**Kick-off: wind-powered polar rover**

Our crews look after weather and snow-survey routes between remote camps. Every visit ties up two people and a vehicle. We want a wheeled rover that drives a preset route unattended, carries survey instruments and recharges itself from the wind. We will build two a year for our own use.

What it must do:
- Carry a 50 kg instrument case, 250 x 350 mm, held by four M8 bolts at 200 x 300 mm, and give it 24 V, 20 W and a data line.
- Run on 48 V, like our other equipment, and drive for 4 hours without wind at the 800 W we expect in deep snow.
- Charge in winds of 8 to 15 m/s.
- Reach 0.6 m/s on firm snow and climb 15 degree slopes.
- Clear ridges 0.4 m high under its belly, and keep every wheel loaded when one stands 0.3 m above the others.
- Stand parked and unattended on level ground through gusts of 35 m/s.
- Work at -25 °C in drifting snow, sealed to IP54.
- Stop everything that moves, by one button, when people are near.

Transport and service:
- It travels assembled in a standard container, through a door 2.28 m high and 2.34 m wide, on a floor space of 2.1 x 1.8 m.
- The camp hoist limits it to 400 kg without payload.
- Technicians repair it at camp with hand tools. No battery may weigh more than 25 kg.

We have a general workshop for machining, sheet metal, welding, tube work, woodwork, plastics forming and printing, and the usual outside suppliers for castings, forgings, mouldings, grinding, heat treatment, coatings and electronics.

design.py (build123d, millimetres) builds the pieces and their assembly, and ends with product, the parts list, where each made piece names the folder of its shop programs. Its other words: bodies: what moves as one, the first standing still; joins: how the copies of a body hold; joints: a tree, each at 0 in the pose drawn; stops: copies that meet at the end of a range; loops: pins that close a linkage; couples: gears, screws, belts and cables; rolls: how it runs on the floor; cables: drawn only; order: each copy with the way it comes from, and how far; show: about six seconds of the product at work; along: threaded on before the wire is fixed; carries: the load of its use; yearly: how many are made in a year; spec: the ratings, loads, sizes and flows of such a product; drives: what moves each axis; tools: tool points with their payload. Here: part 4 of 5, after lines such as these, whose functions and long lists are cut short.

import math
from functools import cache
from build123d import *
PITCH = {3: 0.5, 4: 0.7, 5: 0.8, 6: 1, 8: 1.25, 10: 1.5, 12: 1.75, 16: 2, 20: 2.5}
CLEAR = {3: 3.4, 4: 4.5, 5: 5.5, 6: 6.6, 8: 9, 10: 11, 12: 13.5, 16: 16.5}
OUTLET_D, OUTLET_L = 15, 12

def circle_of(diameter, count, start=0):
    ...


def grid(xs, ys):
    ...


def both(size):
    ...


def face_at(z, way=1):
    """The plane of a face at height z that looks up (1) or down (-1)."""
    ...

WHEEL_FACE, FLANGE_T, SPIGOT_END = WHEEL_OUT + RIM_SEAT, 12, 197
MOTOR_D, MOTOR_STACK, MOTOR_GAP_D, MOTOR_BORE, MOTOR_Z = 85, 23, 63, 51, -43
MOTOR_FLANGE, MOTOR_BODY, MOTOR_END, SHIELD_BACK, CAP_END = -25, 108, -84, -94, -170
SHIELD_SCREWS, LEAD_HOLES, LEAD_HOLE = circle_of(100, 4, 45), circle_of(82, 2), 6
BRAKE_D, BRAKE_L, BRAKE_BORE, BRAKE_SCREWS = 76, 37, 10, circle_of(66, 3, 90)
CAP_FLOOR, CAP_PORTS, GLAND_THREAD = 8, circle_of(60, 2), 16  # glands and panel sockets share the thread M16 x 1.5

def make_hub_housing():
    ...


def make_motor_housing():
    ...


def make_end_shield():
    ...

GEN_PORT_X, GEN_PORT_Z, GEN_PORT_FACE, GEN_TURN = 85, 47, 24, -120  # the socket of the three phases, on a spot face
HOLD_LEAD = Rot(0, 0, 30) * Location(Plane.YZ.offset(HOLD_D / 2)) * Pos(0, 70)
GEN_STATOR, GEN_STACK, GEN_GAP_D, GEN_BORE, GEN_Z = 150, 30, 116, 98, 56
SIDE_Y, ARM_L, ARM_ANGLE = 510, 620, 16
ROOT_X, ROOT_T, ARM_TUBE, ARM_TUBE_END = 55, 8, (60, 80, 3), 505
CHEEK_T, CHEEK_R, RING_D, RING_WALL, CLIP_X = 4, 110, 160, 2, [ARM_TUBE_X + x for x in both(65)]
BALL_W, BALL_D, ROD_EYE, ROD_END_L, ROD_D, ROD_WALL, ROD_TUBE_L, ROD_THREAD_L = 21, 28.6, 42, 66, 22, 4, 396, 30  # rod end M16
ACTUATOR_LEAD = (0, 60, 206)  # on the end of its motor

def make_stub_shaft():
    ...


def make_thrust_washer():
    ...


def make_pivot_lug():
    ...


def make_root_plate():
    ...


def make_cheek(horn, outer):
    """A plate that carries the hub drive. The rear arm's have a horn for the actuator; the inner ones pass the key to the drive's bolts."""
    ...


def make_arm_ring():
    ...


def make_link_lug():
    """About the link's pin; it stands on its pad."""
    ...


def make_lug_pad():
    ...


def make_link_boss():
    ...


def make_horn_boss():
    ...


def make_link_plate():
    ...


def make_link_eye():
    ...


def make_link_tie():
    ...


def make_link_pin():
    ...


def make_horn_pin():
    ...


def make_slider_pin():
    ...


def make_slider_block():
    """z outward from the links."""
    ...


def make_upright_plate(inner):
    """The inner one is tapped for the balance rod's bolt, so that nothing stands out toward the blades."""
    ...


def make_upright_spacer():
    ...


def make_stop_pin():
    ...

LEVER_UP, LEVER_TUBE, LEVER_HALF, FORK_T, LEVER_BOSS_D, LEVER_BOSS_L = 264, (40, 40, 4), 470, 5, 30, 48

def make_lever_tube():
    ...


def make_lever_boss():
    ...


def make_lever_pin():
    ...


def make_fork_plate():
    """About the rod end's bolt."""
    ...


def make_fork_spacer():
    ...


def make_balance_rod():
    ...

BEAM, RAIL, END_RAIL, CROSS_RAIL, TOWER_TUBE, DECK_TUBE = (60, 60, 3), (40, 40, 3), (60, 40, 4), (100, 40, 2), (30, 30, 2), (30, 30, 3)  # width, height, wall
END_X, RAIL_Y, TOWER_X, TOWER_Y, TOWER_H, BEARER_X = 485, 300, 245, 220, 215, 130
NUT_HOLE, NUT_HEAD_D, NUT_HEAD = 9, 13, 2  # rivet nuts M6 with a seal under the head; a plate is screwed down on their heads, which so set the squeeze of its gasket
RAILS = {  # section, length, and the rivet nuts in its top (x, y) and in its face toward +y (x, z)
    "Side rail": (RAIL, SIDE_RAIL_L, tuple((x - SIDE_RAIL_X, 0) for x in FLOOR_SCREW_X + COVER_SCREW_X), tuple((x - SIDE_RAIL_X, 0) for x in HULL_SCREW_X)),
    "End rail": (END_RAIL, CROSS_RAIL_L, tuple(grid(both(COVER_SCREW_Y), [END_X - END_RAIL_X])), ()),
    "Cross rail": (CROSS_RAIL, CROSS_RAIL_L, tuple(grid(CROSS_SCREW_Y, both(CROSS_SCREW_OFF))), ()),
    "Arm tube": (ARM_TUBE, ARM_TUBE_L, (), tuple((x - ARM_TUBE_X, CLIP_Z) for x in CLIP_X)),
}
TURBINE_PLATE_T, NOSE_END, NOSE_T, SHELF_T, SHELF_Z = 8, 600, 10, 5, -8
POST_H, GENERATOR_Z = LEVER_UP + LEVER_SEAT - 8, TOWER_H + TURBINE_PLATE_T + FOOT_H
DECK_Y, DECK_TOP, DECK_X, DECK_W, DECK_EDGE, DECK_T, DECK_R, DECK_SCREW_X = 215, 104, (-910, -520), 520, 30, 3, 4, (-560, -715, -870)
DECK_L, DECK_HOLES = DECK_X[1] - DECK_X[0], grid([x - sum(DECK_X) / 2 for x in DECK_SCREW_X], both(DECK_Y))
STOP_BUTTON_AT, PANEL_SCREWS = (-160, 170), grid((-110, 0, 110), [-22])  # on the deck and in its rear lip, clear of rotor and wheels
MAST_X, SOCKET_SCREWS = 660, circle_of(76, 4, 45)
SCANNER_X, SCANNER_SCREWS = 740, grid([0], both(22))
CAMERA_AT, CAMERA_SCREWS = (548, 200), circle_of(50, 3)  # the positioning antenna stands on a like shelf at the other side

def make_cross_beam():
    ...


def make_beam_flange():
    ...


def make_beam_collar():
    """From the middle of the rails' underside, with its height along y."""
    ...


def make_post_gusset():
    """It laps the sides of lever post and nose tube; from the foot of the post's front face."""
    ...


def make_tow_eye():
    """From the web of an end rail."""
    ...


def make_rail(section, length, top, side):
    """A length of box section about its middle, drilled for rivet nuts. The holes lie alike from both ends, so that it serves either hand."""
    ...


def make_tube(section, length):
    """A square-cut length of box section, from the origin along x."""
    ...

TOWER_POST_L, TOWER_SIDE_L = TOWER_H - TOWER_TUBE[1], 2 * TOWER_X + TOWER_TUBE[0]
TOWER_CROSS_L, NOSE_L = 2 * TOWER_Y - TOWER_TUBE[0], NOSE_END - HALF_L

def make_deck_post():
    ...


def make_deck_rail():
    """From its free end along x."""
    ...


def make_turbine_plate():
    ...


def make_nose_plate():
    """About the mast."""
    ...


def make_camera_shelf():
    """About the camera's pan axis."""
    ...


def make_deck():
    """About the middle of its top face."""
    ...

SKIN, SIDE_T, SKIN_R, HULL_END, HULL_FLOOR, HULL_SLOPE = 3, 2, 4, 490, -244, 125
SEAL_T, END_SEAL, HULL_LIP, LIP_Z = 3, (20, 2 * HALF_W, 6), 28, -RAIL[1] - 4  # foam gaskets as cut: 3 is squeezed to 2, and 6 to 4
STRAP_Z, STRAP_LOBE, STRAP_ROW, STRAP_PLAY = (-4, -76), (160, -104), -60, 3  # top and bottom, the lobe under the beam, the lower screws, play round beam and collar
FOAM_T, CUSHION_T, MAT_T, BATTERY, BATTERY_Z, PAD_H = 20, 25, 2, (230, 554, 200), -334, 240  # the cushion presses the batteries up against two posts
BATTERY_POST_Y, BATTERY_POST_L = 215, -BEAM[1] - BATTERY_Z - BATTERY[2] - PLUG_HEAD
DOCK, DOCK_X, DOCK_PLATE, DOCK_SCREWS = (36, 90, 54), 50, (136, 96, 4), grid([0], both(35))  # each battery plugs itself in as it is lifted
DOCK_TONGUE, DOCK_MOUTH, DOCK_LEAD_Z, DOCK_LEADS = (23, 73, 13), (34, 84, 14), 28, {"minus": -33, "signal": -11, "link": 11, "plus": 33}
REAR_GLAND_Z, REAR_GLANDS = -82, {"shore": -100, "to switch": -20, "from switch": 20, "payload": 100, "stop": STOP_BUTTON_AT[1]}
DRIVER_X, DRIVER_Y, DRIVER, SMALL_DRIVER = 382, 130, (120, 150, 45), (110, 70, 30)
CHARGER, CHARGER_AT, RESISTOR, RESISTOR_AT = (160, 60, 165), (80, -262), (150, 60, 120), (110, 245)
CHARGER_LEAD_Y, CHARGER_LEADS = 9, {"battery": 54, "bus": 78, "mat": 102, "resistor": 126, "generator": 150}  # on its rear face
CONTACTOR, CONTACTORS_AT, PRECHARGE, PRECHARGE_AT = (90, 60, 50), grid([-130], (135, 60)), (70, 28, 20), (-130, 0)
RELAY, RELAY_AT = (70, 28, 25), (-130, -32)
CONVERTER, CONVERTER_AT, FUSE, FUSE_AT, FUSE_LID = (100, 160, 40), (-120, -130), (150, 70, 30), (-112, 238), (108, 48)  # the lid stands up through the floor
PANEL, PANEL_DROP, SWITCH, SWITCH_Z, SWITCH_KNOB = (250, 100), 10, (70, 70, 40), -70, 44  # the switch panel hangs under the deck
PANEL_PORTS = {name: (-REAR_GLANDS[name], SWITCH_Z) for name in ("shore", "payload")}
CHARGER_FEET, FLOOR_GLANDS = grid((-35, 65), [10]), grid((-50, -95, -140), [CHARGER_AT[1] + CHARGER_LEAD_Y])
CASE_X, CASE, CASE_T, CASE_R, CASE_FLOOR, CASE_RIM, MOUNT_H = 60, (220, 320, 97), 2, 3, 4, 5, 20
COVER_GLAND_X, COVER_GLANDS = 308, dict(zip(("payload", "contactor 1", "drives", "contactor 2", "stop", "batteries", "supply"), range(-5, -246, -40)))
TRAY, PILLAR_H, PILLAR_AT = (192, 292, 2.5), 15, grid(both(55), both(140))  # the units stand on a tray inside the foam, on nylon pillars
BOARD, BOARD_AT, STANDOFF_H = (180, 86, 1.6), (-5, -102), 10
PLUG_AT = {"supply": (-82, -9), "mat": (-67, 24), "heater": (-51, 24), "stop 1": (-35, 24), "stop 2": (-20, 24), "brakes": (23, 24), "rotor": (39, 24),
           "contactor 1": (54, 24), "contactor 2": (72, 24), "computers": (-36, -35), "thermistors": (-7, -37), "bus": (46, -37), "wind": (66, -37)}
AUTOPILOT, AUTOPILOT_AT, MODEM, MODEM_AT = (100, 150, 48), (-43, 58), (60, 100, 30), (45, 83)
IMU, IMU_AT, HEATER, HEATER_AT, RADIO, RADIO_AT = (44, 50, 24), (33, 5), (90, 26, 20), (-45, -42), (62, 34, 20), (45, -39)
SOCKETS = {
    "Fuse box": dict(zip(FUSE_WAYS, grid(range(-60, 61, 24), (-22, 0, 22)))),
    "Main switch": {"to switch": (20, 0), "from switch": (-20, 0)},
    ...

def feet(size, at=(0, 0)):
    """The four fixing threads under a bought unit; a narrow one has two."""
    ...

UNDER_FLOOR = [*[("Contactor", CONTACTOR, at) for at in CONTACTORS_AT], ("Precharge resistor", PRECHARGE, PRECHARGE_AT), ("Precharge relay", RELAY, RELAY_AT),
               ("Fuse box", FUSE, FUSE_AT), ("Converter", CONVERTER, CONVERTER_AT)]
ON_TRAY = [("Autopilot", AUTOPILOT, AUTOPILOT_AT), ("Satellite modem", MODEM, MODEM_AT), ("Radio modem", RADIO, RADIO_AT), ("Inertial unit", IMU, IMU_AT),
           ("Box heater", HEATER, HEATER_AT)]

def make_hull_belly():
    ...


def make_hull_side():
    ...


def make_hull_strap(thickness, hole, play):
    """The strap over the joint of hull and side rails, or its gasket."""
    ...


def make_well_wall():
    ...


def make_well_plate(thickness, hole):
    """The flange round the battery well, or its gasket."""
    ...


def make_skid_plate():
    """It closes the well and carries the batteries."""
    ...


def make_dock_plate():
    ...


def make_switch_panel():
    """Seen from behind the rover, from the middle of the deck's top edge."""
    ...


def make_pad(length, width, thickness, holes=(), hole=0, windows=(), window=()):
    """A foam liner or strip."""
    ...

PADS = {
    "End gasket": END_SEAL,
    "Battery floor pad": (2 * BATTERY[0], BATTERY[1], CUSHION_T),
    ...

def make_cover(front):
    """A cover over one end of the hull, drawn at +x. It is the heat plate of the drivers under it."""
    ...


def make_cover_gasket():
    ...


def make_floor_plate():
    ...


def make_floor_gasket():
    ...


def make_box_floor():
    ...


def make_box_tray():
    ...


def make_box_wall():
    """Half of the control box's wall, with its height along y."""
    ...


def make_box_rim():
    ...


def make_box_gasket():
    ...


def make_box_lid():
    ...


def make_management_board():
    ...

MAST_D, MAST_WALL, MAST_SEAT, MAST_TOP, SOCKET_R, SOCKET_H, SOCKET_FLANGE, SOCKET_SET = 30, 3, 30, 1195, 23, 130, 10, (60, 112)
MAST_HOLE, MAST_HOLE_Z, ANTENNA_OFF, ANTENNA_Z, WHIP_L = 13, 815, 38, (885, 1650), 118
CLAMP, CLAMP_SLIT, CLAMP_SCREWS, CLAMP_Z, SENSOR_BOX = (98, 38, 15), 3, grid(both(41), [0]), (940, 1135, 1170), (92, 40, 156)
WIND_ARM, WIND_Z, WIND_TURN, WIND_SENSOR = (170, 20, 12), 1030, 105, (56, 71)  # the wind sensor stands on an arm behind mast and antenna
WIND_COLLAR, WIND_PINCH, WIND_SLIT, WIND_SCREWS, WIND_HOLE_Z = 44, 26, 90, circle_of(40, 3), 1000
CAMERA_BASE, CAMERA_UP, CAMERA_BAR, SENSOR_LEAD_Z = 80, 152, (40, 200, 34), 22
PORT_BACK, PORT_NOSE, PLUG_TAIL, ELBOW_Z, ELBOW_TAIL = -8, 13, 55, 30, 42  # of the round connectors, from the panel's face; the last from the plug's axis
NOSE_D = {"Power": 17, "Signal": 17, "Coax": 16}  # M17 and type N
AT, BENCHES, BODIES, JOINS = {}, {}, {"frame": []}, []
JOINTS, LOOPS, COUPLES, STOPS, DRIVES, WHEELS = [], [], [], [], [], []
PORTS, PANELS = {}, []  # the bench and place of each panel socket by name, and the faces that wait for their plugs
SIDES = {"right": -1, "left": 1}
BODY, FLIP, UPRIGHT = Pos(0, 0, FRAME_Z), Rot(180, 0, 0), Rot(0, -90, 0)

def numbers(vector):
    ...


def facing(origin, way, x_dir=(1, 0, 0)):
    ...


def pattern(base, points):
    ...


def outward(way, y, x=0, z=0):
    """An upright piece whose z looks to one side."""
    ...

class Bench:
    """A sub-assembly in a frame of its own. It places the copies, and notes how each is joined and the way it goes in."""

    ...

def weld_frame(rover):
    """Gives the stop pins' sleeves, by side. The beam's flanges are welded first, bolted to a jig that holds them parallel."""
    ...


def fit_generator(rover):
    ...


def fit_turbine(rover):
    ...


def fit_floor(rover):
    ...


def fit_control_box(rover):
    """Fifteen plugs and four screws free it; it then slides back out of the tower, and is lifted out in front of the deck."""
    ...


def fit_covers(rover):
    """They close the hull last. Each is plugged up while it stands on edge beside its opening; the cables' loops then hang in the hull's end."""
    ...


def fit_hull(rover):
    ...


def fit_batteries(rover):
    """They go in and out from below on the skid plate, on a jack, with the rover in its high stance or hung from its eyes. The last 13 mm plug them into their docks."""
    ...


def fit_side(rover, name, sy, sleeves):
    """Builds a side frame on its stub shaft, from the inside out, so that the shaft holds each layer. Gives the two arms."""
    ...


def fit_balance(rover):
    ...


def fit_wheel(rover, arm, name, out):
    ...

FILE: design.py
def fit_sensors(rover):
    foot = Pos(MAST_X, 0, -RAIL[1])
    rover.fit("Laser scanner", Pos(SCANNER_X, 0, -RAIL[1] - NOSE_T) * FLIP, (0, 0, -20))
    rover.screw("Button screw", 6, 20, Pos(SCANNER_X, 0, -RAIL[1]), SCANNER_SCREWS)
    rover.fit("Mast socket", foot, (0, 0, 20))
    rover.screw("Cap screw", 8, 20, foot * Pos(0, 0, SOCKET_FLANGE), SOCKET_SCREWS)
    mast = rover.group("mast", foot)
    tube = mast.fit("Mast", Pos(0, 0, MAST_SEAT))
    clamps, arm = [], Pos(0, 0, WIND_Z) * Rot(0, 0, WIND_TURN)
    for z in CLAMP_Z:
        clamps.append(mast.fit("Mast clamp", Pos(ANTENNA_OFF / 2, 0, z - CLAMP[2] / 2), (0, 0, MAST_TOP - z + 20), clamp=tube))
        if z == CLAMP_Z[0]:
            mast.fit("Wind arm", arm, (0, 0, MAST_TOP - WIND_Z + 20), clamp=tube)
    mast.screw("Cap screw", 5, 30, arm * outward(1, WIND_ARM[1] / 2, WIND_PINCH, WIND_ARM[2] / 2))
    mast.fit_all("Lock nut M5", [arm * outward(-1, WIND_ARM[1] / 2, WIND_PINCH, WIND_ARM[2] / 2)], 15)
    mast.fit("Wind sensor", arm * Pos(WIND_ARM[0], 0, WIND_ARM[2]), (0, 0, 20))
    mast.screw("Button screw", 4, 20, arm * Pos(WIND_ARM[0], 0, 0) * FLIP, WIND_SCREWS)
    for way, z in ((1, MAST_HOLE_Z), (-1, WIND_HOLE_Z)):
        mast.fit("Mast grommet", facing((way * MAST_D / 2, 0, z), (way, 0, 0), (0, 1, 0)), (10 * way, 0, 0), snap=tube)
    mast.fit("Whip antenna", Pos(0, 0, MAST_TOP), (0, 0, 40), glue=tube)
    antenna = mast.fit("Antenna", Pos(ANTENNA_OFF, 0, ANTENNA_Z[0]), (0, 0, 310))
    JOINS.extend([clamp, antenna, "clamp"] for clamp in clamps)
    for z in CLAMP_Z:
        near, far = (outward(sy, CLAMP[1] / 2, ANTENNA_OFF / 2, z) for sy in both(1))
        if z == CLAMP_Z[0]:
            mast.fit("Sensor box", near, (0, -20, 0))
        mast.screw("Cap screw", 5, 45, far, CLAMP_SCREWS)
        if z != CLAMP_Z[0]:
            mast.fit_all("Lock nut M5", pattern(near, CLAMP_SCREWS), 15)
    rover.mount(mast, (0, 0, SOCKET_H))
    rover.screw("Set screw", 8, 8, foot * Location(Plane.YZ.offset(MAST_D / 2 + 8)), grid([0], SOCKET_SET))
    camera = rover.group("camera", Pos(*CAMERA_AT, SHELF_Z))
    parts = [camera.place("Camera base", Location()), camera.place("Camera yoke", Location(), "camera pan"),
             camera.place("Camera head", Pos(0, 0, CAMERA_UP), "camera tilt")]
    rover.step(parts, (0, 0, 20))
    rover.fit("Positioning antenna", Pos(CAMERA_AT[0], -CAMERA_AT[1], SHELF_Z), (0, 0, 20))
    for y in both(CAMERA_AT[1]):
        rover.screw("Button screw", 4, 12, Pos(CAMERA_AT[0], y, SHELF_Z - SHELF_T) * FLIP, CAMERA_SCREWS)
    camera.joint("camera pan", "frame", (0, 0, CAMERA_BASE), (0, 0, 1), range=[-150, 150])
    camera.joint("camera tilt", "camera pan", (0, 0, CAMERA_UP), (0, 1, 0), range=[-30, 30])
    DRIVES.extend({"joint": joint, "by": parts[k : k + 2], "rated": 2, "peak": 4, "speed": 60} for k, joint in enumerate(("camera pan", "camera tilt")))


def fit_deck(rover):
    deck = rover.group("deck", Pos(sum(DECK_X) / 2, 0, DECK_TOP))
    deck.fit("Deck", Location())
    deck.fit("Stop button", Pos(*STOP_BUTTON_AT), (0, 0, 60))
    deck.fit("Stop button nut", Pos(*STOP_BUTTON_AT, -DECK_T) * FLIP, (0, 0, -50))
    back = facing((DECK_T + SKIN - DECK_L / 2, 0, 0), (-1, 0, 0), (0, -1, 0))
    panel = deck.group("panel", back)
    panel.fit("Switch panel", Location())
    panel.fit("Main switch", Pos(0, SWITCH_Z) * FLIP, (0, 0, -40))
    panel.screw("Sealing screw", 4, 10, face_at(SKIN), feet(SWITCH, (0, SWITCH_Z)))
    panel.ports("panel", face_at(SKIN), PANEL_PORTS, SKIN, "cap")
    deck.mount(panel, (0, 0, -40))
    deck.screw("Button screw", 6, 16, back * Pos(0, 0, SKIN + DECK_T), PANEL_SCREWS)
    deck.step([deck.place("Lock nut M6", at * FLIP) for at in pattern(back, PANEL_SCREWS)], (70, 0, 0), (0, 0, -130))
    rover.mount(deck, (0, 0, 120))
    rover.screw("Button screw", 6, 16, face_at(DECK_TOP), grid(DECK_SCREW_X, both(DECK_Y)))


def build_rover():
    rover = Bench("", BODY, "frame")
    sleeves = weld_frame(rover)
    fit_generator(rover)
    for fit in (fit_floor, fit_hull, fit_batteries, fit_covers):
        fit(rover)
    for name, sy in SIDES.items():
        for end, arm in fit_side(rover, name, sy, sleeves[sy]).items():
            fit_wheel(rover, arm, f"{name} {end}", sy if end == "front" else -sy)
    for fit in (fit_balance, fit_turbine, fit_deck, fit_sensors, fit_control_box):
        fit(rover)
    for bench, pieces, places, way_in in PANELS:
        bench.steps = rover.steps
        bench.fit_all(pieces, places, *way_in)
    return rover.steps


ORDER = build_rover()

# ---------------------------------------------------------------- Cables
CABLES, POWER, SIGNAL = [], "#e0621a plastic", "black rubber"
HEAVY, MEDIUM = 9, 7  # diameters: 1 x 16 or up to 3 x 2.5 mm2; 2 x 2.5, 3 x 1.5, 6 x 0.75 or a wheel's signal cable
MULTICORE, PAIR, LEAD = 6, 4, 2.5  # 4 x 0.75, 6 x 0.34 or a data cable with its supply; 1 x 2.5, 2 x 0.75, 4 x 0.14 or coaxial; single cores, or one plug's cores bundled in the control box
PLUG_H = 12  # of the board's plugs
LAYERS = (-66, -76, -86, -96, -106)  # at which cables run between the cross beam and the batteries
LOOP_X, LOOP_Z = 264, -180  # the service loops under the covers
FRAME, DRIVERS = BENCHES[""], ("right front", "left front", "left rear", "right rear")
HEIGHTS = {"Main switch": SWITCH, "Wheel driver": DRIVER, "Actuator driver": SMALL_DRIVER, "Dump resistor": RESISTOR,
           **{name: size for name, size, _ in UNDER_FLOOR + ON_TRAY}}


def rounded(corners, radius):
    """A run along corners (body, point), each rounded where its legs allow."""
    points = [Vector(*point) for _, point in corners]
    legs = [b - a for a, b in zip(points, points[1:])]
    ways = [leg.normalized() for leg in legs]
    wants = [0, *[radius * math.tan(math.radians(a.get_angle(b)) / 2) for a, b in zip(ways, ways[1:])], 0]
    shares = [1, *[min(1, (leg.length - 1) / max(a + b, 1)) for leg, a, b in zip(legs, wants, wants[1:])], 1]
    cuts = [want * min(before, after) for want, before, after in zip(wants, shares, shares[1:])]
    return [[corners[k + end][0], numbers(points[k + end] + way * cuts[k + end] * (1 - 2 * end)), numbers(way)] for k, way in enumerate(ways) for end in (0, 1)]


def cable(d, finish, *runs, bend=4):
    """Between two runs it hangs free. Its bends have a radius of bend diameters."""
    CABLES.append({"d": d, "finish": finish, "through": [point for run in runs for point in rounded(run, bend * d)]})


def on(bench, *points):
    return [(bench.body, bench.point(*point)) for point in points]


def rise(point, level):
    """From an upright terminal to a level run."""
    return [point, (*point[:2], level)]


def looped(point, level):
    """From a terminal or gland of a cover to a level run, by way of a loop that lets the cover be lifted off."""
    x = math.copysign(LOOP_X, point[0])
    return [*rise(point, LOOP_Z), (x, point[1], LOOP_Z), (x, point[1], level)]


def bridge(start, level, end, *via):
    """From one upright terminal to another, by way of a level run through the points (x, y) in via."""
    ends = [(looped if abs(point[0]) > LOOP_X and start[0] * end[0] < LOOP_X**2 else rise)(point, level) for point in (start, end)]
    return [*ends[0], *[(x, y, level) for x, y in via], *ends[1][::-1]]


def in_frame(place):
    return tuple(place.position - BODY.position)


def socket(unit, name, copy=0):
    return in_frame(AT[unit][copy] * Pos(*SOCKETS[unit][name], HEIGHTS[unit][2]))


def fuse(name):
    return socket("Fuse box", name)


def driver(wheel, name):
    return socket("Wheel driver", name, DRIVERS.index(wheel))


def bus(wheel, outer):
    """Of a driver's two bus sockets, the one toward the rover's end or its middle."""
    return sorted((driver(wheel, "bus 1"), driver(wheel, "bus 2")), key=lambda point: abs(point[0]))[outer]


def plug(name):
    return in_frame(AT["Management board"][0] * Pos(*PLUG_AT[name], BOARD[2] + PLUG_H))


def port(name, z, x=0, y=0):
    """A point over a panel socket's face, or behind it."""
    bench, at = PORTS[name]
    return in_frame(bench.frame * at * Pos(x, y, z))


def dock(front, name, reach=0):
    return in_frame(AT["Battery dock"][front] * Pos(DOCK[0] / 2 + OUTLET_L + reach, DOCK_LEADS[name], DOCK_LEAD_Z))


def charger(name, reach=0):
    return (CHARGER_AT[0] - CHARGER[0] / 2 - OUTLET_L - reach, CHARGER_AT[1] + CHARGER_LEAD_Y, NUT_HEAD + SKIN + CHARGER_LEADS[name])


def into_hull(name, level):
    """From a plug of the control box through its gland in the front cover to a level run."""
    tail = port("box " + name, PLUG_TAIL)
    return [tail, (tail[0] + 22, *tail[1:]), *looped((COVER_GLAND_X, COVER_GLANDS[name], tail[2]), level)]


def to_deck(name):
    """From the hull through its gland in the rear wall, up to the deck's underside, and back along it."""
    y, under = REAR_GLANDS[name], DECK_TOP - DECK_T - 8
    return [(-LOOP_X - 30, y, REAR_GLAND_Z), (-HULL_END - 70, y, REAR_GLAND_Z), (-HULL_END - 70, y, under), (DECK_X[0] + 150, y, under)]


def from_front(end):
    """The last two points of a cable that comes from under the deck to the back of the switch panel."""
    return [(end[0] + 45, *end[1:]), end]


def wire_supply():
    for front, pack in enumerate(("rear", "front")):
        for pole, lane in (("minus", 100), ("plus", 112)):
            start, turn = dock(front, pole), dock(front, pole, 40 + 14 * (DOCK_LEADS[pole] * (front - 0.5) > 0))
            way = [(turn[0], lane, start[2]), (-turn[0], lane, start[2])] * front
            cable(HEAVY, POWER, on(FRAME, start, turn, *way, *rise(fuse(f"{pack} {pole}"), start[2])[::-1]))
    for name in ("to switch", "from switch"):
        cable(HEAVY, POWER, on(FRAME, *rise(fuse(name), REAR_GLAND_Z), *to_deck(name), *from_front(socket("Main switch", name))))
    cable(MEDIUM, POWER, on(FRAME, *rise(fuse("shore"), REAR_GLAND_Z), *to_deck("shore"), *from_front(port("panel shore", PORT_BACK))))
    runs = [(HEAVY, fuse("to contactor"), LAYERS[3], socket("Contactor", "in")), (HEAVY, socket("Contactor", "out"), LAYERS[2], socket("Contactor", "in", 1)),
            (HEAVY, socket("Contactor", "out", 1), LAYERS[4], fuse("from contactor")),
            (LEAD, socket("Contactor", "in", 1), LAYERS[0], socket("Precharge relay", "in")),
            (LEAD, socket("Precharge relay", "out"), LAYERS[0], socket("Precharge resistor", "in")),
            (LEAD, socket("Precharge resistor", "out"), LAYERS[0], socket("Contactor", "out", 1)),
            (HEAVY, fuse("left rear"), LAYERS[2], driver("left rear", "supply")), (HEAVY, fuse("right rear"), LAYERS[4], driver("right rear", "supply")),
            (HEAVY, fuse("left front"), LAYERS[3], driver("left front", "supply"), (-45, 170), (45, 170)),
            (HEAVY, fuse("right front"), LAYERS[4], driver("right front", "supply"), (-45, 150), (130, 150)),
            (MEDIUM, fuse("actuators"), LAYERS[3], socket("Actuator driver", "supply")),
            (MEDIUM, fuse("converter"), LAYERS[1], socket("Converter", "in"))]
    for d, *run in runs:
        cable(d, POWER, on(FRAME, *bridge(*run)))
    gland, overhead = FLOOR_GLANDS[0], TOWER_H - TOWER_TUBE[1] - MEDIUM
    cable(MEDIUM, POWER, on(FRAME, *bridge(fuse("charger"), LAYERS[4], (*gland, charger("battery")[2]), (-100, -100)), charger("battery")))
    gland, turn = FLOOR_GLANDS[2], dock(0, "link", 25)
    cable(PAIR, POWER, on(FRAME, charger("mat"), *rise((*gland, charger("mat")[2]), LAYERS[4]), (gland[0], turn[1], LAYERS[4]), turn, dock(0, "link")))
    turn, dump = charger("resistor", 100), socket("Dump resistor", "in")
    cable(MEDIUM, POWER, on(FRAME, charger("resistor"), turn, (turn[0], turn[1] + 40, overhead), (turn[0], dump[1], overhead), (*dump[:2], overhead), dump))
    away, turn = port("generator", PLUG_TAIL + 35), charger("generator", 45)
    cable(MEDIUM, POWER, on(FRAME, port("generator", PLUG_TAIL), away, (*away[:2], turn[2]), (away[0], *turn[1:]), charger("generator")))
    for off in (-LEAD, 0, LEAD):
        cable(LEAD, POWER, on(FRAME, port("generator", PORT_BACK, off, 2), port("generator", GEN_STATOR / 2 - 2.5 - GEN_PORT_X, off, 2)))


def wire_controls():
    nook, level = BATTERY[1] / 2 - 2, LAYERS[0] - 4  # the nook lies between the batteries' corners
    cable(MEDIUM, POWER, on(FRAME, *into_hull("supply", LAYERS[2]), *rise(socket("Converter", "out"), LAYERS[2])[::-1]), bend=3)
    cable(MULTICORE, SIGNAL, on(FRAME, *into_hull("drives", LAYERS[0]), *rise(bus(DRIVERS[0], False), LAYERS[0])[::-1]))
    for k, lane in enumerate((78, 68)):
        cable(MULTICORE, SIGNAL, on(FRAME, *into_hull(f"contactor {k + 1}", level), (100, lane, level), (-45, lane, level), *rise(socket("Contactor", "coil", k), level)[::-1]))
    cable(PAIR, SIGNAL, on(FRAME, *bridge(socket("Contactor", "link"), LAYERS[0], socket("Precharge relay", "coil"))))
    cable(MEDIUM, SIGNAL, on(FRAME, *into_hull("batteries", dock(1, "signal")[2]), dock(1, "signal", 90), dock(1, "signal")), bend=3)
    turns = dock(1, "link", 20), dock(0, "signal", 20)
    cable(PAIR, SIGNAL, on(FRAME, dock(1, "link"), turns[0], *[(x, -70, z) for x, _, z in turns], turns[1], dock(0, "signal")))
    over, mouth = BATTERY_Z + BATTERY[2] + FOAM_T + PAIR, BATTERY_Z + BATTERY[2] + DOCK_MOUTH[2] / 2
    winding = [(0, nook, BATTERY_Z), (0, nook, over), (DOCK_X, 230, over), (DOCK_X, 56, over), (DOCK_X, 54, mouth), (DOCK_X, DOCK_MOUTH[1] / 2, mouth)]
    for way in both(1):  # the mat's 48 V winding is led to the rear dock, its 24 V winding to the front one
        cable(PAIR, SIGNAL, on(FRAME, *[(way * x, way * y, z) for x, y, z in winding]))
    for name, lane, end in (("stop", -165, (sum(DECK_X) / 2 + STOP_BUTTON_AT[0], STOP_BUTTON_AT[1], DECK_TOP - 47)), ("payload", 85, port("panel payload", PORT_BACK))):
        last = from_front(end) if name == "payload" else [(end[0] + 60, end[1], end[2] - 25), *rise(end, end[2] - 25)[::-1]]
        cable(MULTICORE, SIGNAL, on(FRAME, *into_hull(name, LAYERS[1]), (100, lane, LAYERS[1]), (-210, lane, LAYERS[1]), *to_deck(name), *last))
    for start, end in ((bus("right front", True), bus("left front", True)), (bus("left front", False), bus("left rear", False)),
                       (bus("left rear", True), socket("Actuator driver", "left bus")), (socket("Actuator driver", "right bus"), bus("right rear", True))):
        cable(MULTICORE, SIGNAL, on(FRAME, *bridge(start, LAYERS[0] - 2, end)))
    cable(PAIR, SIGNAL, on(FRAME, *bridge(bus("right rear", False), LAYERS[0], (*FLOOR_GLANDS[1], charger("bus")[2])), charger("bus")))
    lead, away = (in_frame(AT["Rotor brake body"][0] * HOLD_LEAD * Pos(0, 0, OUTLET_L + reach)) for reach in (0, 25))
    turn = port("box rotor", PLUG_TAIL + 30)
    cable(MULTICORE, SIGNAL, on(FRAME, port("box rotor", PLUG_TAIL), *rise(turn, lead[2]), away, lead))


def wire_control_box():
    """From the board's plugs and the units to one another and to the backs of the wall's sockets."""
    top = NUT_HEAD + SKIN + MOUNT_H + CASE_FLOOR + CASE[2] - 8
    own = {name: [socket("Autopilot", name)] for name in ("payload", "scanner", "positioning", "camera", "weather")}
    board = {"supply": ("supply", "supply"), "stop": ("stop 1", "stop 2"), "drives": ("brakes", "bus"), "batteries": ("mat", "thermistors"),
             **{name: (name,) for name in ("rotor", "contactor 1", "contactor 2", "wind")}}
    starts = {**own, **{name: list(map(plug, plugs)) for name, plugs in board.items()},
              "satellite": [socket("Satellite modem", "antenna")], "radio": [socket("Radio modem", "antenna")]}
    for n, (name, points) in enumerate(starts.items()):
        for start, off in zip(points, [(0, 0)] if len(points) == 1 else circle_of(2 * LEAD, len(points))):
            turn, level = port("box " + name, PORT_BACK - 13, *off), top - 3 * (n % 3) + off[1]
            cable(PAIR if name == "supply" else LEAD, SIGNAL, on(FRAME, *bridge(start, level, turn), port("box " + name, PORT_BACK, *off)))
    for start, drop, end in ((plug("heater"), 25, socket("Box heater", "in")), (plug("computers"), 10, socket("Autopilot", "supply")),
                             (plug("bus"), 10, socket("Autopilot", "bus")), (socket("Inertial unit", "data"), 7, socket("Autopilot", "inertial unit")),
                             (socket("Satellite modem", "data"), 10, socket("Autopilot", "modem")), (socket("Radio modem", "data"), 4, socket("Autopilot", "radio"))):
        cable(PAIR, SIGNAL, on(FRAME, *bridge(start, top - drop, end)))
    stop, camera = ([port("box " + name, PORT_BACK - reach, off) for reach in (0, 22)] for name, off in (("stop", 5.5), ("camera", -5.5)))
    cable(LEAD, SIGNAL, on(FRAME, *stop, *camera[::-1]))  # the camera head's supply goes by way of the stop button


def wire_sensors():
    lying, drop, hole, antenna = NUT_HEAD + SKIN + 7, END_X + 50, MAST_HOLE_Z - RAIL[1], MAST_X + ANTENNA_OFF
    lead, under = SHELF_Z + SENSOR_LEAD_Z, -RAIL[1] - NOSE_T - SENSOR_LEAD_Z

    def to_cover(name, y, dz=0):
        return [port("box " + name, PLUG_TAIL), port("box " + name, PLUG_TAIL + 35), (350, y, lying + dz)]

    cable(MULTICORE, SIGNAL, on(FRAME, *to_cover("scanner", 42), (drop, 42, lying), (drop, 42, under), (MAST_X - 30, 16, under), (SCANNER_X - 30 - OUTLET_L, 16, under)))
    cable(MULTICORE, SIGNAL, on(FRAME, *to_cover("camera", 150), (450, CAMERA_AT[1], lead), (CAMERA_AT[0] - 35 - OUTLET_L, CAMERA_AT[1], lead)))
    cable(PAIR, SIGNAL, on(FRAME, *to_cover("positioning", 20), (420, -20, lying), (420, -CAMERA_AT[1], lead), (CAMERA_AT[0] - 38 - OUTLET_L, -CAMERA_AT[1], lead)))
    whip = [(MAST_X + 4, -7, hole - 60), (MAST_X - 6, -7, hole + 60), (MAST_X - 6, -7, MAST_TOP - RAIL[1] - 30)]
    long_antenna = [(MAST_X - 4, 2.2, hole), (antenna, 2.2, hole), (antenna, 2.2, ANTENNA_Z[0] - RAIL[1])]
    weather = [(MAST_X - 4, -2.2, hole), (antenna - 6, -2.2, hole), (antenna - 6, -39, hole), (antenna - 6, -39, CLAMP_Z[0] - RAIL[1] - SENSOR_BOX[2] / 2)]
    head, level = in_frame(AT["Wind sensor"][0] * Pos(0, 0, -OUTLET_L)), WIND_HOLE_Z - RAIL[1]
    wind = [(MAST_X + 4, 7, hole + 60), (MAST_X + 6, 0, level - 60), (MAST_X + 6, 0, level), (MAST_X - 45, 0, level), *rise(head, level)[::-1]]
    for (dy, dz), (name, top) in zip(grid(both(2.2), both(2.2)), (("satellite", whip), ("radio", long_antenna), ("wind", wind), ("weather", weather))):
        x, y, z = drop + 10 + dz, 54 + dy, -98 - 2 * dz - dy
        cable(PAIR, SIGNAL, on(FRAME, *to_cover(name, 70 + dy, dz), (450, y, lying + dz), (x, y, lying + dz), (x, y, z), (*top[0][:2], z), *top))


def to_side(d, start, name):
    """From a driver to the back of a socket in the hull's side."""
    end = port(name, PORT_BACK)
    cable(d, POWER, on(FRAME, *looped(start, end[2]), (end[0], start[1] + math.copysign(50, end[1]), end[2]), end))


def wire_wheel(name, sx, sy):
    """Power and signal cable: from the driver to the hull's side; from there in a slack loop to the arm and along it to the motor's cap."""
    arm, motor, out = BENCHES[name + " arm"], BENCHES[name + " drive motor"], sx * sy
    inside, floor = lambda x, off, z: (x, -out * off, z), CAP_END + CAP_FLOOR
    clip, elbow = ARM_TUBE[0] / 2 + NUT_HEAD + 12, ELBOW_Z - CAP_END - ARM_TUBE[0] / 2 - CHEEK_T
    for d, key, clip_z, wide, way in ((HEAVY, "motor", -13, 1, -1), (MEDIUM, "signal", -3.5, 0, 1)):
        to_side(d, driver(name, key), f"{name} {key}")
        tail, x = port(f"{name} {key}", ELBOW_Z, ELBOW_TAIL), way * CAP_PORTS[0][0]
        top, down = 110 + 25 * wide, tail[0] - (62 + 14 * wide) * sx  # the loop is twice as long as the 225 from elbow to clip at the ends of both ranges
        cable(d, POWER, on(FRAME, tail, (*tail[:2], top), (down, sy * (372 - 10 * wide), top), (down, sy * (372 - 10 * wide), top - 40)),
              on(arm, inside(115 - 15 * wide, 112, clip_z + 40), inside(115 - 15 * wide, 112, clip_z), inside(CLIP_X[0] - 22, clip, clip_z),
                 inside(400, clip, clip_z), inside(500, elbow, x), inside(ARM_L - ELBOW_TAIL, elbow, x)))
        passage, winding = way * LEAD_HOLES[0][0], MOTOR_Z - MOTOR_STACK - 5.5
        cable(2 * LEAD if wide else LEAD, POWER if wide else SIGNAL, on(motor, (x, 0, floor), (x, 0, floor + 6), (passage, 0, floor + 22),
                                                                        (passage, 0, MOTOR_END + 3), (passage - 3 * way, 0, winding)))
    back = SHIELD_BACK - BRAKE_L
    cable(LEAD, SIGNAL, on(motor, (x, LEAD, floor), (x, LEAD, floor + 6), (36.2, 6, back - 10), (36.2, 6, back)))
    cable(LEAD, SIGNAL, on(motor, (x, -LEAD, floor), (x, -LEAD, back - 11), (17.8, -LEAD, back - 11)))


def wire_actuator(name, sy):
    to_side(MEDIUM, socket("Actuator driver", name), name + " actuator")
    tail, (x, y, z) = port(name + " actuator", ELBOW_Z, ELBOW_TAIL), ACTUATOR_LEAD
    cable(MEDIUM, POWER, on(FRAME, tail, (*tail[:2], -10), (tail[0] - 130, sy * 352, 20), (tail[0] - 110, sy * 352, 80), (tail[0] - 70, sy * 352, 80)),
          on(BENCHES[name + " actuator"], (x, y + 50, z + 90), (x, y, z + 90), (x, y, z + OUTLET_L)))


for wire in (wire_supply, wire_controls, wire_control_box, wire_sensors):
    wire()
for name, sy in SIDES.items():
    wire_actuator(name, sy)
    wire_wheel(name + " front", 1, sy)
    wire_wheel(name + " rear", -1, sy)

# ---------------------------------------------------------------- Pieces
MILD, STRONG, ALLOY, STAINLESS, BRONZE = "mild steel S235", "structural steel S355", "alloy steel 42CrMo4", "stainless steel 304", "phosphor bronze"
LIGHT, SHEET, LINED = "aluminium 6061-T6", "aluminium 5052-H32", "steel strip with sintered bronze and PTFE lining"
SPONGE = "foam"  # closed-cell EPDM
BLACK, RED, ORANGE, ZINC, ANODISED = "black paint", "#a81a16 paint", "#d9661a paint", "zinc steel", "black anodised"
GREY, BLADE_RED = "grey anodised", "#c01a14 paint"
REDUCER = "strain wave reducer kit, cup type, size 40, ratio 160, 294 N m, low-temperature grease"
MOTOR = "frameless torque motor 85 x 23, bore 51, 48 V 800 W, 2.4 N m at 3200 rpm, Hall sensors"
GENERATOR = "frameless permanent-magnet generator 150 x 30, bore 98, 200 W at 200 rpm"
BRAKE = "spring-applied brake 2 N m, 24 V, bore 10, 76 x 37, flange"
ROTOR_BRAKE = "spring-applied brake 150 N m, 24 V 85 W, bore 35, 217 x 94, with flange, cover ring and cap, IP65"
ENCODER = "magnetic kit encoder 5 V, 1024 lines, bore 10"
TAPER, BALL_BEARING = "taper roller bearing 32008, 40 x 68 x 19", "sealed ball bearing 6008 C3, 40 x 68 x 15, low-temperature grease"
SMALL_BEARING = "sealed ball bearing 6003 C3, 17 x 35 x 10, low-temperature grease"
ACTUATOR = "linear actuator 48 V 200 W, 9 kN, self-locking to 18 kN, stroke 100, with adjustable end switches and potentiometer"
ROD_END = "male rod end ISO 12240-4 K16, M16, PTFE lined, 23 kN"
CAMERA = "heated stereo camera with pan and tilt servo head, 24 V 20 W"
CONNECTORS = {"Power": "round power connector M17, 4 x 20 A and 4 signal poles, keyed, IP67", "Signal": "round signal connector M17, 17 x 3.6 A, keyed, IP67",
              "Coax": "coaxial connector type N, 50 ohm, IP67"}
STANDARDS = {"Cap screw": "ISO4762", "Button screw": "ISO7380", "Sealing screw": "ISO7380", "Set screw": "ISO4026", "Hex bolt": "ISO4017", "Lock nut": "ISO7040"}


def made(material, finish, **more):
    return {"material": material, "finish": finish, **more}


def bought(name, material, finish, grams, *threads):
    return {"bought": name, "material": material, "finish": finish, "grams": grams, **({"threads": list(threads)} if threads else {})}


def thread(male, d, start, end, pitch=None, at=(0, 0)):
    return {"male": male, "d": d, "pitch": pitch or PITCH[d], "from": [*at, start], "to": [*at, end]}


def unit(name, size, finish, grams):
    return bought(name, "aluminium", finish, grams, *[thread(False, 4, 0, 10, at=at) for at in feet(size)])


def panel_socket(kind):
    return bought(f"panel socket of a {CONNECTORS[kind]}, with O-ring and potted back, thread M16 x 1.5", "brass", "nickel", 22,
                  thread(True, GLAND_THREAD, 0, PORT_BACK, 1.5), thread(True, NOSE_D[kind], 3, PORT_NOSE, 1))


def cable_plug(form, kind, grams):
    return bought(f"{form} of a {CONNECTORS[kind]}", "zinc", "nickel", grams, thread(False, NOSE_D[kind], 4, PORT_NOSE, 1))


PIECES = {
    "Cross beam": made(STRONG, BLACK),
    "Side rail": made(MILD, BLACK),
    "End rail": made(STRONG, BLACK),
    "Cross rail": made(MILD, BLACK),
    "Tower post": made(MILD, BLACK),
    "Tower side": made(MILD, BLACK),
    "Tower bearer": made(MILD, BLACK),
    "Battery post": made(MILD, BLACK),
    "Nose tube": made(MILD, BLACK),
    "Lever post": made(STRONG, BLACK),
    "Deck post": made(MILD, BLACK),
    "Deck rail": made(MILD, BLACK),
    "Turbine plate": made(MILD, BLACK),
    "Camera shelf": made(MILD, BLACK),
    "Beam collar": made(MILD, BLACK),
    "Dock plate": made(MILD, BLACK),
    "Post gusset": made(MILD, BLACK),
    "Tow eye": made(STRONG, BLACK),
    "Beam flange": made(STRONG, BLACK),
    "Lever pin": made(STRONG, BLACK),
    "Nose plate": made(STRONG, BLACK),
    "Stop pin": made(STRONG, BLACK),
    "Deck": made(SHEET, "#d8432c paint"),
    "Hull belly": made(SHEET, BLACK),
    "Hull side": made(SHEET, BLACK),
    "Hull strap": made(SHEET, BLACK),
    "Switch panel": made(SHEET, BLACK),
    "Well wall": made(SHEET, BLACK),
    "Floor plate": made(SHEET, BLACK),
    "Well flange": made(SHEET, BLACK),
    "Skid plate": made(SHEET, BLACK),
    "Floor gasket": made(SPONGE, "black foam"),
    "Cover gasket": made(SPONGE, "black foam"),
    "Side gasket": made(SPONGE, "black foam"),
    "Well gasket": made(SPONGE, "black foam"),
    "End gasket": made(SPONGE, "black foam"),
    "Front cover": made(SHEET, BLACK),
    "Rear cover": made(SHEET, BLACK),
    "Battery floor pad": made("foam", "grey foam"),
    "Battery end pad": made("foam", "grey foam"),
    "Battery side pad": made("foam", "grey foam"),
    "Battery lid pad": made("foam", "grey foam"),
    "Box side liner": made("foam", "grey foam"),
    "Box back liner": made("foam", "grey foam"),
    "Box front liner": made("foam", "grey foam"),
    "Box lid liner": made("foam", "grey foam"),
    "Box floor liner": made("foam", "grey foam"),
    "Box tray": made(SHEET, "aluminium"),
    "Box floor": made(SHEET, ORANGE),
    "Box wall": made(SHEET, ORANGE),
    "Box rim": made(SHEET, ORANGE),
    "Box lid": made(SHEET, ORANGE),
    "Box gasket": made("silicone", "black rubber"),
    "Management board": made("FR4", "green"),
    "Stub shaft": made(ALLOY, ZINC),
    "Thrust washer": made(BRONZE, "bronze"),
    "Slider block": made(BRONZE, "bronze"),
    "Arm tube": made(STRONG, BLACK),
    "Root plate": made(STRONG, BLACK),
    "Pivot lug": made(STRONG, BLACK),
    "Arm ring": made(STRONG, BLACK),
    "Lug pad": made(STRONG, BLACK),
    "Link lug": made(STRONG, BLACK),
    "Link boss": made(STRONG, BLACK),
    "Horn boss": made(STRONG, BLACK),
    "Outer cheek": made(STRONG, BLACK),
    "Inner cheek": made(STRONG, BLACK),
    "Outer horn cheek": made(STRONG, BLACK),
    "Inner horn cheek": made(STRONG, BLACK),
    "Link plate": made(LIGHT, RED),
    "Link eye": made(LIGHT, RED),
    "Link tie": made(LIGHT, RED),
    "Inner upright": made(STRONG, BLACK),
    "Outer upright": made(STRONG, BLACK),
    "Slider pin": made(ALLOY, ZINC),
    "Link pin": made(STAINLESS, "stainless steel"),
    "Horn pin": made(STAINLESS, "stainless steel"),
    "Upright spacer": made(STAINLESS, "stainless steel"),
    "Fork spacer": made(STAINLESS, "stainless steel"),
    "Lever tube": made(STRONG, BLACK),
    "Lever boss": made(MILD, BLACK),
    "Fork plate": made(MILD, BLACK),
    "Balance rod": made(MILD, BLACK),
    "Hub housing": made(LIGHT, ANODISED),
    "Motor housing": made(LIGHT, ANODISED),
    "End shield": made(LIGHT, ANODISED),
    "Motor cap": made(LIGHT, ANODISED),
    "Axle": made(ALLOY, "steel"),
    "Motor shaft": made(ALLOY, "steel"),
    "Wheel flange": made(STRONG, ZINC),
    "Axle washer": made(ALLOY, "zinc flake"),

    "Cup ring": made(STRONG, "steel"),
    "Cone spacer": made(STRONG, "steel"),
    "Encoder plate": made(SHEET, "aluminium"),
    "Generator foot": made(LIGHT, GREY),
    "Generator housing": made(LIGHT, GREY),
    "Generator cover": made(LIGHT, GREY),
    "Generator shaft": made(ALLOY, "steel"),
    "Magnet carrier": made(ALLOY, "steel"),
    "Rotor hub": made(STRONG, ZINC),
    "Column tube": made(MILD, RED),
    "Column flange": made(MILD, RED),
    "Rotor cap": made(LIGHT, RED),
    "Blade arm": made(LIGHT, RED),
    "Nose spar": made(LIGHT, BLADE_RED),
    "Main spar": made(LIGHT, "aluminium"),
    "Tail spar": made(LIGHT, "aluminium"),
    "Blade rib": made(LIGHT, "aluminium"),
    "Outer skin": made("PC", BLADE_RED),
    "Inner skin": made("PC", BLADE_RED),
    "Blade tip": made("PC", BLADE_RED),
    "Mast socket": made(LIGHT, ANODISED),
    "Mast": made(LIGHT, "aluminium"),
    "Mast clamp": made(LIGHT, "aluminium"),
    "Wind arm": made(LIGHT, "aluminium"),
    "Rim": {**bought("cast alloy quad-bike wheel 14 x 7, 4 x 110, tubeless, with safety humps and 60 degree nut seats", "aluminium A356", "aluminium", 5370), "inside": BLACK},
    "Centre cap": bought("the wheel's push-in centre cap, for a 62 mm bore", "ABS", "black plastic", 22),
    "Tyre": bought("tubeless all-terrain tyre 26 x 8-14", "rubber", "black rubber", 8500),
    "Tyre valve": bought("snap-in tyre valve TR412", "rubber", "black rubber", 8),
    "Wheel stud": bought("knurled wheel stud M10 x 1.25 x 40", ZINC, ZINC, 35, thread(True, 10, FLANGE_T, 40, 1.25)),
    "Lug nut": bought("capped wheel nut M10 x 1.25, 60 degree cone", "steel", "chrome", 34, thread(False, 10, 0, 21, 1.25)),
    "Circular spline": bought(REDUCER, "steel", "ground steel", 850),
    "Flexspline": bought(REDUCER, "steel", "ground steel", 340),
    "Wave generator": bought(REDUCER, "steel", "ground steel", 510),
    "Motor stack": bought(MOTOR, "laminated silicon steel", "steel", 291),
    "Motor winding": bought(MOTOR, "copper, potted", "copper", 170),
    "Motor magnets": bought(MOTOR, "steel ring with neodymium magnets", "nickel", 191),
    "Generator stack": bought(GENERATOR, "laminated silicon steel", "steel", 1100),
    "Generator winding": bought(GENERATOR, "copper, potted", "copper", 850),
    "Generator magnets": bought(GENERATOR, "steel ring with neodymium magnets", "nickel", 700),
    "Brake body": bought(BRAKE, "steel", ZINC, 764),
    "Brake disc": bought(BRAKE, "steel", "grey", 53),
    "Rotor brake body": bought(ROTOR_BRAKE, "steel", "grey paint", 13900),
    "Rotor brake disc": bought(ROTOR_BRAKE, "steel hub, aluminium rotor", "grey", 1100),
    "Rotor brake cap": bought(ROTOR_BRAKE, "steel", "grey paint", 48),
    "Encoder body": bought(ENCODER, "PBT-GF30", "black plastic", 14),
    "Encoder disc": bought(ENCODER, "aluminium", "aluminium", 3),
    "Taper bearing cup": bought(TAPER, "bearing steel 100Cr6", "ground steel", 89),
    "Taper bearing cone": bought(TAPER, "bearing steel 100Cr6", "ground steel", 181),
    "Motor bearing outer ring": bought(SMALL_BEARING, "bearing steel 100Cr6", "ground steel", 23),
    "Motor bearing inner ring": bought(SMALL_BEARING, "bearing steel 100Cr6", "ground steel", 16),
    "Generator bearing outer ring": bought(BALL_BEARING, "bearing steel 100Cr6", "ground steel", 135),
    "Generator bearing inner ring": bought(BALL_BEARING, "bearing steel 100Cr6", "ground steel", 60),
    "Shaft seal": bought("rotary shaft seal 60 x 80 x 8, with dust lip, low-temperature NBR", "rubber NBR", "black rubber", 28),
    "Arm bush": bought("dry-running flanged bush ISO 3547, 40 x 44 x 16", LINED, "tin-plated steel", 42),
    "Upright bush": bought("wrapped composite bush 40 x 44 x 12", LINED, "tin-plated steel", 23),
    "Pivot shim": bought("shim ring DIN 988, 40 x 50 x 1", "stainless steel", "stainless steel", 5.5),
    "Eye bush": bought("wrapped composite bush 20 x 23 x 30", LINED, "tin-plated steel", 22),
    "Mast grommet": bought("sleeve grommet for a 13 mm hole", "rubber EPDM", "black rubber", 1),
    "Link bush": bought("dry-running flanged bush ISO 3547, 20 x 23 x 11.5", LINED, "tin-plated steel", 12),
    "Lever bush": bought("dry-running flanged bush ISO 3547, 20 x 23 x 16.5", LINED, "tin-plated steel", 16),
    "Actuator body": bought(ACTUATOR, "aluminium", "black paint", 3800),
    "Actuator rod": bought(ACTUATOR, "stainless steel", "stainless steel", 1100),
    "Rod end": bought(ROD_END, ZINC, ZINC, 132, thread(True, 16, -ROD_END_L, -26)),
    "Rod end ball": bought(ROD_END, "bearing steel", "chrome", 53),
    "Battery": bought("lithium iron phosphate battery 51.2 V 45 Ah, discharge to -30 C, with separate protection switches for charge and discharge, "
                      "thermistor, 80 A fuse and blind-mate socket", "ABS", "dark grey plastic", 22000),
    "Battery dock": bought("floating blind-mate plug 60 V, 2 x 100 A and 6 x 5 A", "PBT-GF30", "black plastic", 240,
                           *[thread(False, 6, 0, 14, at=at) for at in DOCK_SCREWS]),
    "Heater mat": bought("silicone heating mat with two windings, 24 V 60 W and 48 V 120 W, each with thermostat and thermal fuse", "silicone", "red rubber", 650),
    "Contactor": unit("DC contactor 100 A with mirror contact, coil 24 V", CONTACTOR, "black plastic", 430),
    "Precharge resistor": unit("aluminium-clad resistor 47 ohm 60 W", PRECHARGE, "aluminium", 50),
    "Precharge relay": unit("sealed DC relay 100 V 10 A, one closing contact, coil 24 V 1 W", RELAY, "black plastic", 50),
    "Fuse box": unit("panel fuse box 58 V with gasketed flange and lid, four bars, and fuses of 100 A, 4 x 25 A, 20 A, 2 x 15 A and 10 A", FUSE, "black plastic", 450),
    "Main switch": unit("battery switch 60 V 200 A, lockable, in a sealed case, IP67", SWITCH, "black plastic", 290),
    "Converter": unit("DC converter 48 to 24 V 360 W, limiting at constant current, 1 W idle", CONVERTER, "aluminium", 750),
    "Wheel driver": unit("brushless servo driver 48 V, 25 A, 50 A peak, RS-485", DRIVER, "aluminium", 750),
    "Actuator driver": unit("two-channel DC motor driver 48 V, 2 x 7.5 A, RS-485", SMALL_DRIVER, "aluminium", 230),
    "Dump resistor": unit("finned dump resistor 8 ohm 400 W, IP65", RESISTOR, "black anodised", 1200),
    "Charge controller": bought("wind charge controller 48 V 400 W, with rectifier, brake and a second, fused dump output; runs from the generator alone, IP67",
                                "aluminium", "grey paint", 1900, *[thread(False, 4, 0, 10, at=at) for at in CHARGER_FEET]),
    "Autopilot": unit("autopilot computer 24 V 15 W with satellite positioning receiver and current-limited outlets", AUTOPILOT, ANODISED, 800),
    "Satellite modem": unit("satellite data modem 24 V 8 W", MODEM, "aluminium", 200),
    "Radio modem": unit("radio modem 900 MHz, 5 V 3 W", RADIO, "aluminium", 50),
    "Inertial unit": unit("inertial measurement unit 5 V", IMU, ORANGE, 60),
    "Box heater": unit("PTC enclosure heater 24 V 20 W, self-limiting, with thermostat", HEATER, "aluminium", 60),
    "Stop button": bought("emergency stop button 22 mm, 40 mm head, three opening contacts 24 V 6 A, sealed back, IP67", "PA6", "red plastic", 70, thread(True, 22, 0, -13, 1.5)),
    "Stop button nut": bought("panel nut M22 x 1.5", "PA6", "black plastic", 2, thread(False, 22, 0, 5, 1.5)),
    "Antenna": bought("glass-fibre collinear antenna 900 MHz, 30 x 765", "glass fibre", "white plastic", 520),
    "Positioning antenna": bought("active GNSS antenna 5 V with ground plane, 76 x 44, IP67", "ASA", "white plastic", 180,
                                  *[thread(False, 4, 0, 10, at=at) for at in CAMERA_SCREWS]),
    "Whip antenna": bought("helical satellite antenna for a 24 mm bore", "PC", "dark grey plastic", 90),
    "Sensor box": bought("weather sensor 24 V 1 W: temperature, humidity, pressure", "ASA", "white plastic", 420,
                         *[thread(False, 5, 0, 14, at=at) for at in CLAMP_SCREWS]),
    "Wind sensor": bought("acoustic wind sensor 6-30 V 0.4 W, to 75 m/s, RS-485, 56 x 71, IP67", "aluminium", GREY, 250,
                          *[thread(False, 4, 0, 10, at=at) for at in WIND_SCREWS]),
    "Laser scanner": bought("outdoor laser scanner 24 V 8 W, 30 m", "aluminium", "black plastic", 370,
                            *[thread(False, 6, 0, 12, at=at) for at in SCANNER_SCREWS]),
    "Camera base": bought(CAMERA, "aluminium", BLACK, 600, *[thread(False, 4, 0, 10, at=at) for at in CAMERA_SCREWS]),
    "Camera yoke": bought(CAMERA, "aluminium", BLACK, 350),
    "Camera head": bought(CAMERA, "aluminium", BLACK, 400),
    "Rubber mount": bought("rubber buffer mount 25 x 20 M6, stud 18 mm and tapped hole", "rubber NR", "black rubber", 24,
                           thread(True, 6, 0, -18), thread(False, 6, MOUNT_H, MOUNT_H - 8)),
    "Rivet nut": bought("closed-end blind rivet nut M6, flat head with seal, sheet 0.7-4.2, steel", ZINC, ZINC, 6, thread(False, 6, -4, -14)),
    "Rail plug": bought("ribbed end plug for tube 40 x 40 x 3", "polyethylene", "black plastic", 9),
    "Tower plug": bought("ribbed end plug for tube 30 x 30 x 2", "polyethylene", "black plastic", 5.5),
    "Deck plug": bought("ribbed end plug for tube 30 x 30 x 3", "polyethylene", "black plastic", 5.5),
    "Stop sleeve": bought("polyurethane bush 30 x 44 x 20, 95 Shore A", "polyurethane rubber", "black rubber", 20),
    "Lid spacer": bought("plain spacer for M4, 8 x 2", "aluminium", "aluminium", 0.2),
    "Standoff": bought("brass board pillar M3 x 10, tapped through", "brass", "brass", 1.8, thread(False, 3, 0, STANDOFF_H)),
    "Tray pillar": bought("nylon pillar M4 x 15, tapped through", "PA6", "white plastic", 0.8, thread(False, 4, 0, PILLAR_H)),
    **{kind + " socket": panel_socket(kind) for kind in CONNECTORS},
    **{kind + " plug": cable_plug("straight plug", kind, 45) for kind in CONNECTORS},
    **{kind + " elbow": cable_plug("angled plug", kind, 60) for kind in ("Power", "Signal")},
    "Socket cap": bought("screw cap for a round connector M17, IP67", "PA6", "black plastic", 5, thread(False, NOSE_D["Power"], 4, PORT_NOSE, 1)),
    "Cable clip": bought("cushioned P-clip 28 x 20, hole 6.6", ZINC, "black rubber", 18),
    "Cable gland": {"bought": "GLAND M16"},
    "Box vent": bought("pressure-equalising vent M16 x 1.5, IP67", "PA6", "black plastic", 4, thread(True, GLAND_THREAD, 0, -8, 1.5)),
    "Gland nut": bought("cable gland lock nut M16 x 1.5", "brass", "nickel", 3, thread(False, GLAND_THREAD, 0, 3, 1.5)),
    "Circlip": bought("retaining ring DIN 471 for a 20 mm shaft", "spring steel", "blackened spring steel", 1.3),
    "Brake circlip": bought("retaining ring DIN 471 for a 10 mm shaft", "spring steel", "blackened spring steel", 0.34),
    "Rotor brake circlip": bought("retaining ring DIN 471 for a 35 mm shaft", "spring steel", "blackened spring steel", 4),
    "Key 12x8x50": bought("round-ended key ISO 773, 12 x 8 x 50", "steel C45", "steel", 36),
    "Key 10x8x32": bought("round-ended key ISO 773, 10 x 8 x 32", "steel C45", "steel", 19),
    "Key 5x5x16": bought("round-ended key ISO 773, 5 x 5 x 16", "steel C45", "steel", 2.9),
    "Key 3x3x10": bought("round-ended key ISO 773, 3 x 3 x 10", "steel C45", "steel", 0.7),
    "Motor shaft washer": bought("large washer ISO7093 M6, 18 x 1.6, zinc steel", ZINC, ZINC, 2.8),
    "Large washer M8": bought("large washer ISO7093 M8, 24 x 2, zinc steel", ZINC, ZINC, 6.2),
    "Jam nut M16": {"bought": "ISO4035 M16"},
}
for name in AT:
    kind, _, size = name.rpartition(" ")
    if kind in STANDARDS:
        lock = " with thread lock" * (kind.endswith("screw") or size == "M16x110")
        lock = {**dict.fromkeys(("M4x12", "M5x45"), " with nylon patch"), "M10x25": " class 12.9" + lock}.get(size, lock)  # thread lock would craze the sensors' cases
        seal = " and an O-ring under the head" * (kind == "Sealing screw")
        PIECES[name] = {"bought": f"{STANDARDS[kind]} {size}{lock}{seal}",
                        "finish": "zinc flake" if kind in ("Cap screw", "Hex bolt", "Lock nut") else "stainless steel"}
    elif "bought" not in PIECES[name]:
        PIECES[name]["folder"] = name.lower().replace(" ", "_")

if __name__ == "__main__":
    assembly = Compound(children=[
        *[at * make_cross_beam() for at in AT["Cross beam"]],  # Cross beam
        *[at * make_rail(*RAILS["Side rail"]) for at in AT["Side rail"]],  # Side rail
        *[at * make_rail(*RAILS["End rail"]) for at in AT["End rail"]],  # End rail
        *[at * make_rail(*RAILS["Cross rail"]) for at in AT["Cross rail"]],  # Cross rail
        *[at * make_tube(TOWER_TUBE, TOWER_POST_L) for at in AT["Tower post"]],  # Tower post
        *[at * make_tube(TOWER_TUBE, TOWER_SIDE_L) for at in AT["Tower side"]],  # Tower side
        *[at * make_tube(TOWER_TUBE, TOWER_CROSS_L) for at in AT["Tower bearer"]],  # Tower bearer
        *[at * make_tube(TOWER_TUBE, BATTERY_POST_L) for at in AT["Battery post"]],  # Battery post
        *[at * make_tube(RAIL, NOSE_L) for at in AT["Nose tube"]],  # Nose tube
        *[at * make_tube(LEVER_TUBE, POST_H) for at in AT["Lever post"]],  # Lever post
        *[at * make_deck_post() for at in AT["Deck post"]],  # Deck post
        *[at * make_deck_rail() for at in AT["Deck rail"]],  # Deck rail
        *[at * make_turbine_plate() for at in AT["Turbine plate"]],  # Turbine plate
        *[at * make_camera_shelf() for at in AT["Camera shelf"]],  # Camera shelf
        *[at * make_beam_collar() for at in AT["Beam collar"]],  # Beam collar
        *[at * make_dock_plate() for at in AT["Dock plate"]],  # Dock plate
        *[at * make_post_gusset() for at in AT["Post gusset"]],  # Post gusset
        *[at * make_tow_eye() for at in AT["Tow eye"]],  # Tow eye
        *[at * make_beam_flange() for at in AT["Beam flange"]],  # Beam flange
        *[at * make_lever_pin() for at in AT["Lever pin"]],  # Lever pin
        *[at * make_nose_plate() for at in AT["Nose plate"]],  # Nose plate
        *[at * make_stop_pin() for at in AT["Stop pin"]],  # Stop pin
        *[at * make_deck() for at in AT["Deck"]],  # Deck
        *[at * make_hull_belly() for at in AT["Hull belly"]],  # Hull belly
        *[at * make_hull_side() for at in AT["Hull side"]],  # Hull side
        *[at * make_hull_strap(SKIN, CLEAR[6], STRAP_PLAY) for at in AT["Hull strap"]],  # Hull strap
        *[at * make_switch_panel() for at in AT["Switch panel"]],  # Switch panel
        *[at * make_well_wall() for at in AT["Well wall"]],  # Well wall
        *[at * make_floor_plate() for at in AT["Floor plate"]],  # Floor plate
        *[at * make_well_plate(SKIN, NUT_HOLE) for at in AT["Well flange"]],  # Well flange
        *[at * make_skid_plate() for at in AT["Skid plate"]],  # Skid plate
        *[at * make_floor_gasket() for at in AT["Floor gasket"]],  # Floor gasket
        *[at * make_cover_gasket() for at in AT["Cover gasket"]],  # Cover gasket
        *[at * make_hull_strap(SEAL_T, NUT_HEAD_D + 1, 0) for at in AT["Side gasket"]],  # Side gasket
        *[at * make_well_plate(SEAL_T, NUT_HEAD_D) for at in AT["Well gasket"]],  # Well gasket
        *[at * make_pad(*PADS["End gasket"]) for at in AT["End gasket"]],  # End gasket
        *[at * make_cover(True) for at in AT["Front cover"]],  # Front cover
        *[at * make_cover(False) for at in AT["Rear cover"]],  # Rear cover
        *[at * make_pad(*PADS["Battery floor pad"]) for at in AT["Battery floor pad"]],  # Battery floor pad
        *[at * make_pad(*PADS["Battery end pad"]) for at in AT["Battery end pad"]],  # Battery end pad
        *[at * make_pad(*PADS["Battery side pad"]) for at in AT["Battery side pad"]],  # Battery side pad
        *[at * make_pad(*PADS["Battery lid pad"]) for at in AT["Battery lid pad"]],  # Battery lid pad
        *[at * make_pad(*PADS["Box side liner"]) for at in AT["Box side liner"]],  # Box side liner
        *[at * make_pad(*PADS["Box back liner"]) for at in AT["Box back liner"]],  # Box back liner
        *[at * make_pad(*PADS["Box front liner"]) for at in AT["Box front liner"]],  # Box front liner
        *[at * make_pad(*PADS["Box lid liner"]) for at in AT["Box lid liner"]],  # Box lid liner
        *[at * make_pad(*PADS["Box floor liner"]) for at in AT["Box floor liner"]],  # Box floor liner
        *[at * make_box_tray() for at in AT["Box tray"]],  # Box tray
        *[at * make_box_floor() for at in AT["Box floor"]],  # Box floor
        *[at * make_box_wall() for at in AT["Box wall"]],  # Box wall
        *[at * make_box_rim() for at in AT["Box rim"]],  # Box rim
        *[at * make_box_lid() for at in AT["Box lid"]],  # Box lid
        *[at * make_box_gasket() for at in AT["Box gasket"]],  # Box gasket
        *[at * make_management_board() for at in AT["Management board"]],  # Management board
        *[at * make_stub_shaft() for at in AT["Stub shaft"]],  # Stub shaft
        *[at * make_thrust_washer() for at in AT["Thrust washer"]],  # Thrust washer
        *[at * make_slider_block() for at in AT["Slider block"]],  # Slider block
        *[at * make_rail(*RAILS["Arm tube"]) for at in AT["Arm tube"]],  # Arm tube
        *[at * make_root_plate() for at in AT["Root plate"]],  # Root plate
        *[at * make_pivot_lug() for at in AT["Pivot lug"]],  # Pivot lug
        *[at * make_arm_ring() for at in AT["Arm ring"]],  # Arm ring
        *[at * make_lug_pad() for at in AT["Lug pad"]],  # Lug pad
        *[at * make_link_lug() for at in AT["Link lug"]],  # Link lug
        *[at * make_link_boss() for at in AT["Link boss"]],  # Link boss
        *[at * make_horn_boss() for at in AT["Horn boss"]],  # Horn boss
        *[at * make_cheek(False, True) for at in AT["Outer cheek"]],  # Outer cheek
        *[at * make_cheek(False, False) for at in AT["Inner cheek"]],  # Inner cheek
        *[at * make_cheek(True, True) for at in AT["Outer horn cheek"]],  # Outer horn cheek
        *[at * make_cheek(True, False) for at in AT["Inner horn cheek"]],  # Inner horn cheek
        *[at * make_link_plate() for at in AT["Link plate"]],  # Link plate
        *[at * make_link_eye() for at in AT["Link eye"]],  # Link eye
        *[at * make_link_tie() for at in AT["Link tie"]],  # Link tie
        *[at * make_upright_plate(True) for at in AT["Inner upright"]],  # Inner upright
        *[at * make_upright_plate(False) for at in AT["Outer upright"]],  # Outer upright
        *[at * make_slider_pin() for at in AT["Slider pin"]],  # Slider pin
        *[at * make_link_pin() for at in AT["Link pin"]],  # Link pin
        *[at * make_horn_pin() for at in AT["Horn pin"]],  # Horn pin
        *[at * make_upright_spacer() for at in AT["Upright spacer"]],  # Upright spacer
        *[at * make_fork_spacer() for at in AT["Fork spacer"]],  # Fork spacer
        *[at * make_lever_tube() for at in AT["Lever tube"]],  # Lever tube
        *[at * make_lever_boss() for at in AT["Lever boss"]],  # Lever boss
        *[at * make_fork_plate() for at in AT["Fork plate"]],  # Fork plate
        *[at * make_balance_rod() for at in AT["Balance rod"]],  # Balance rod
        *[at * make_hub_housing() for at in AT["Hub housing"]],  # Hub housing
        *[at * make_motor_housing() for at in AT["Motor housing"]],  # Motor housing
        *[at * make_end_shield() for at in AT["End shield"]],  # End shield
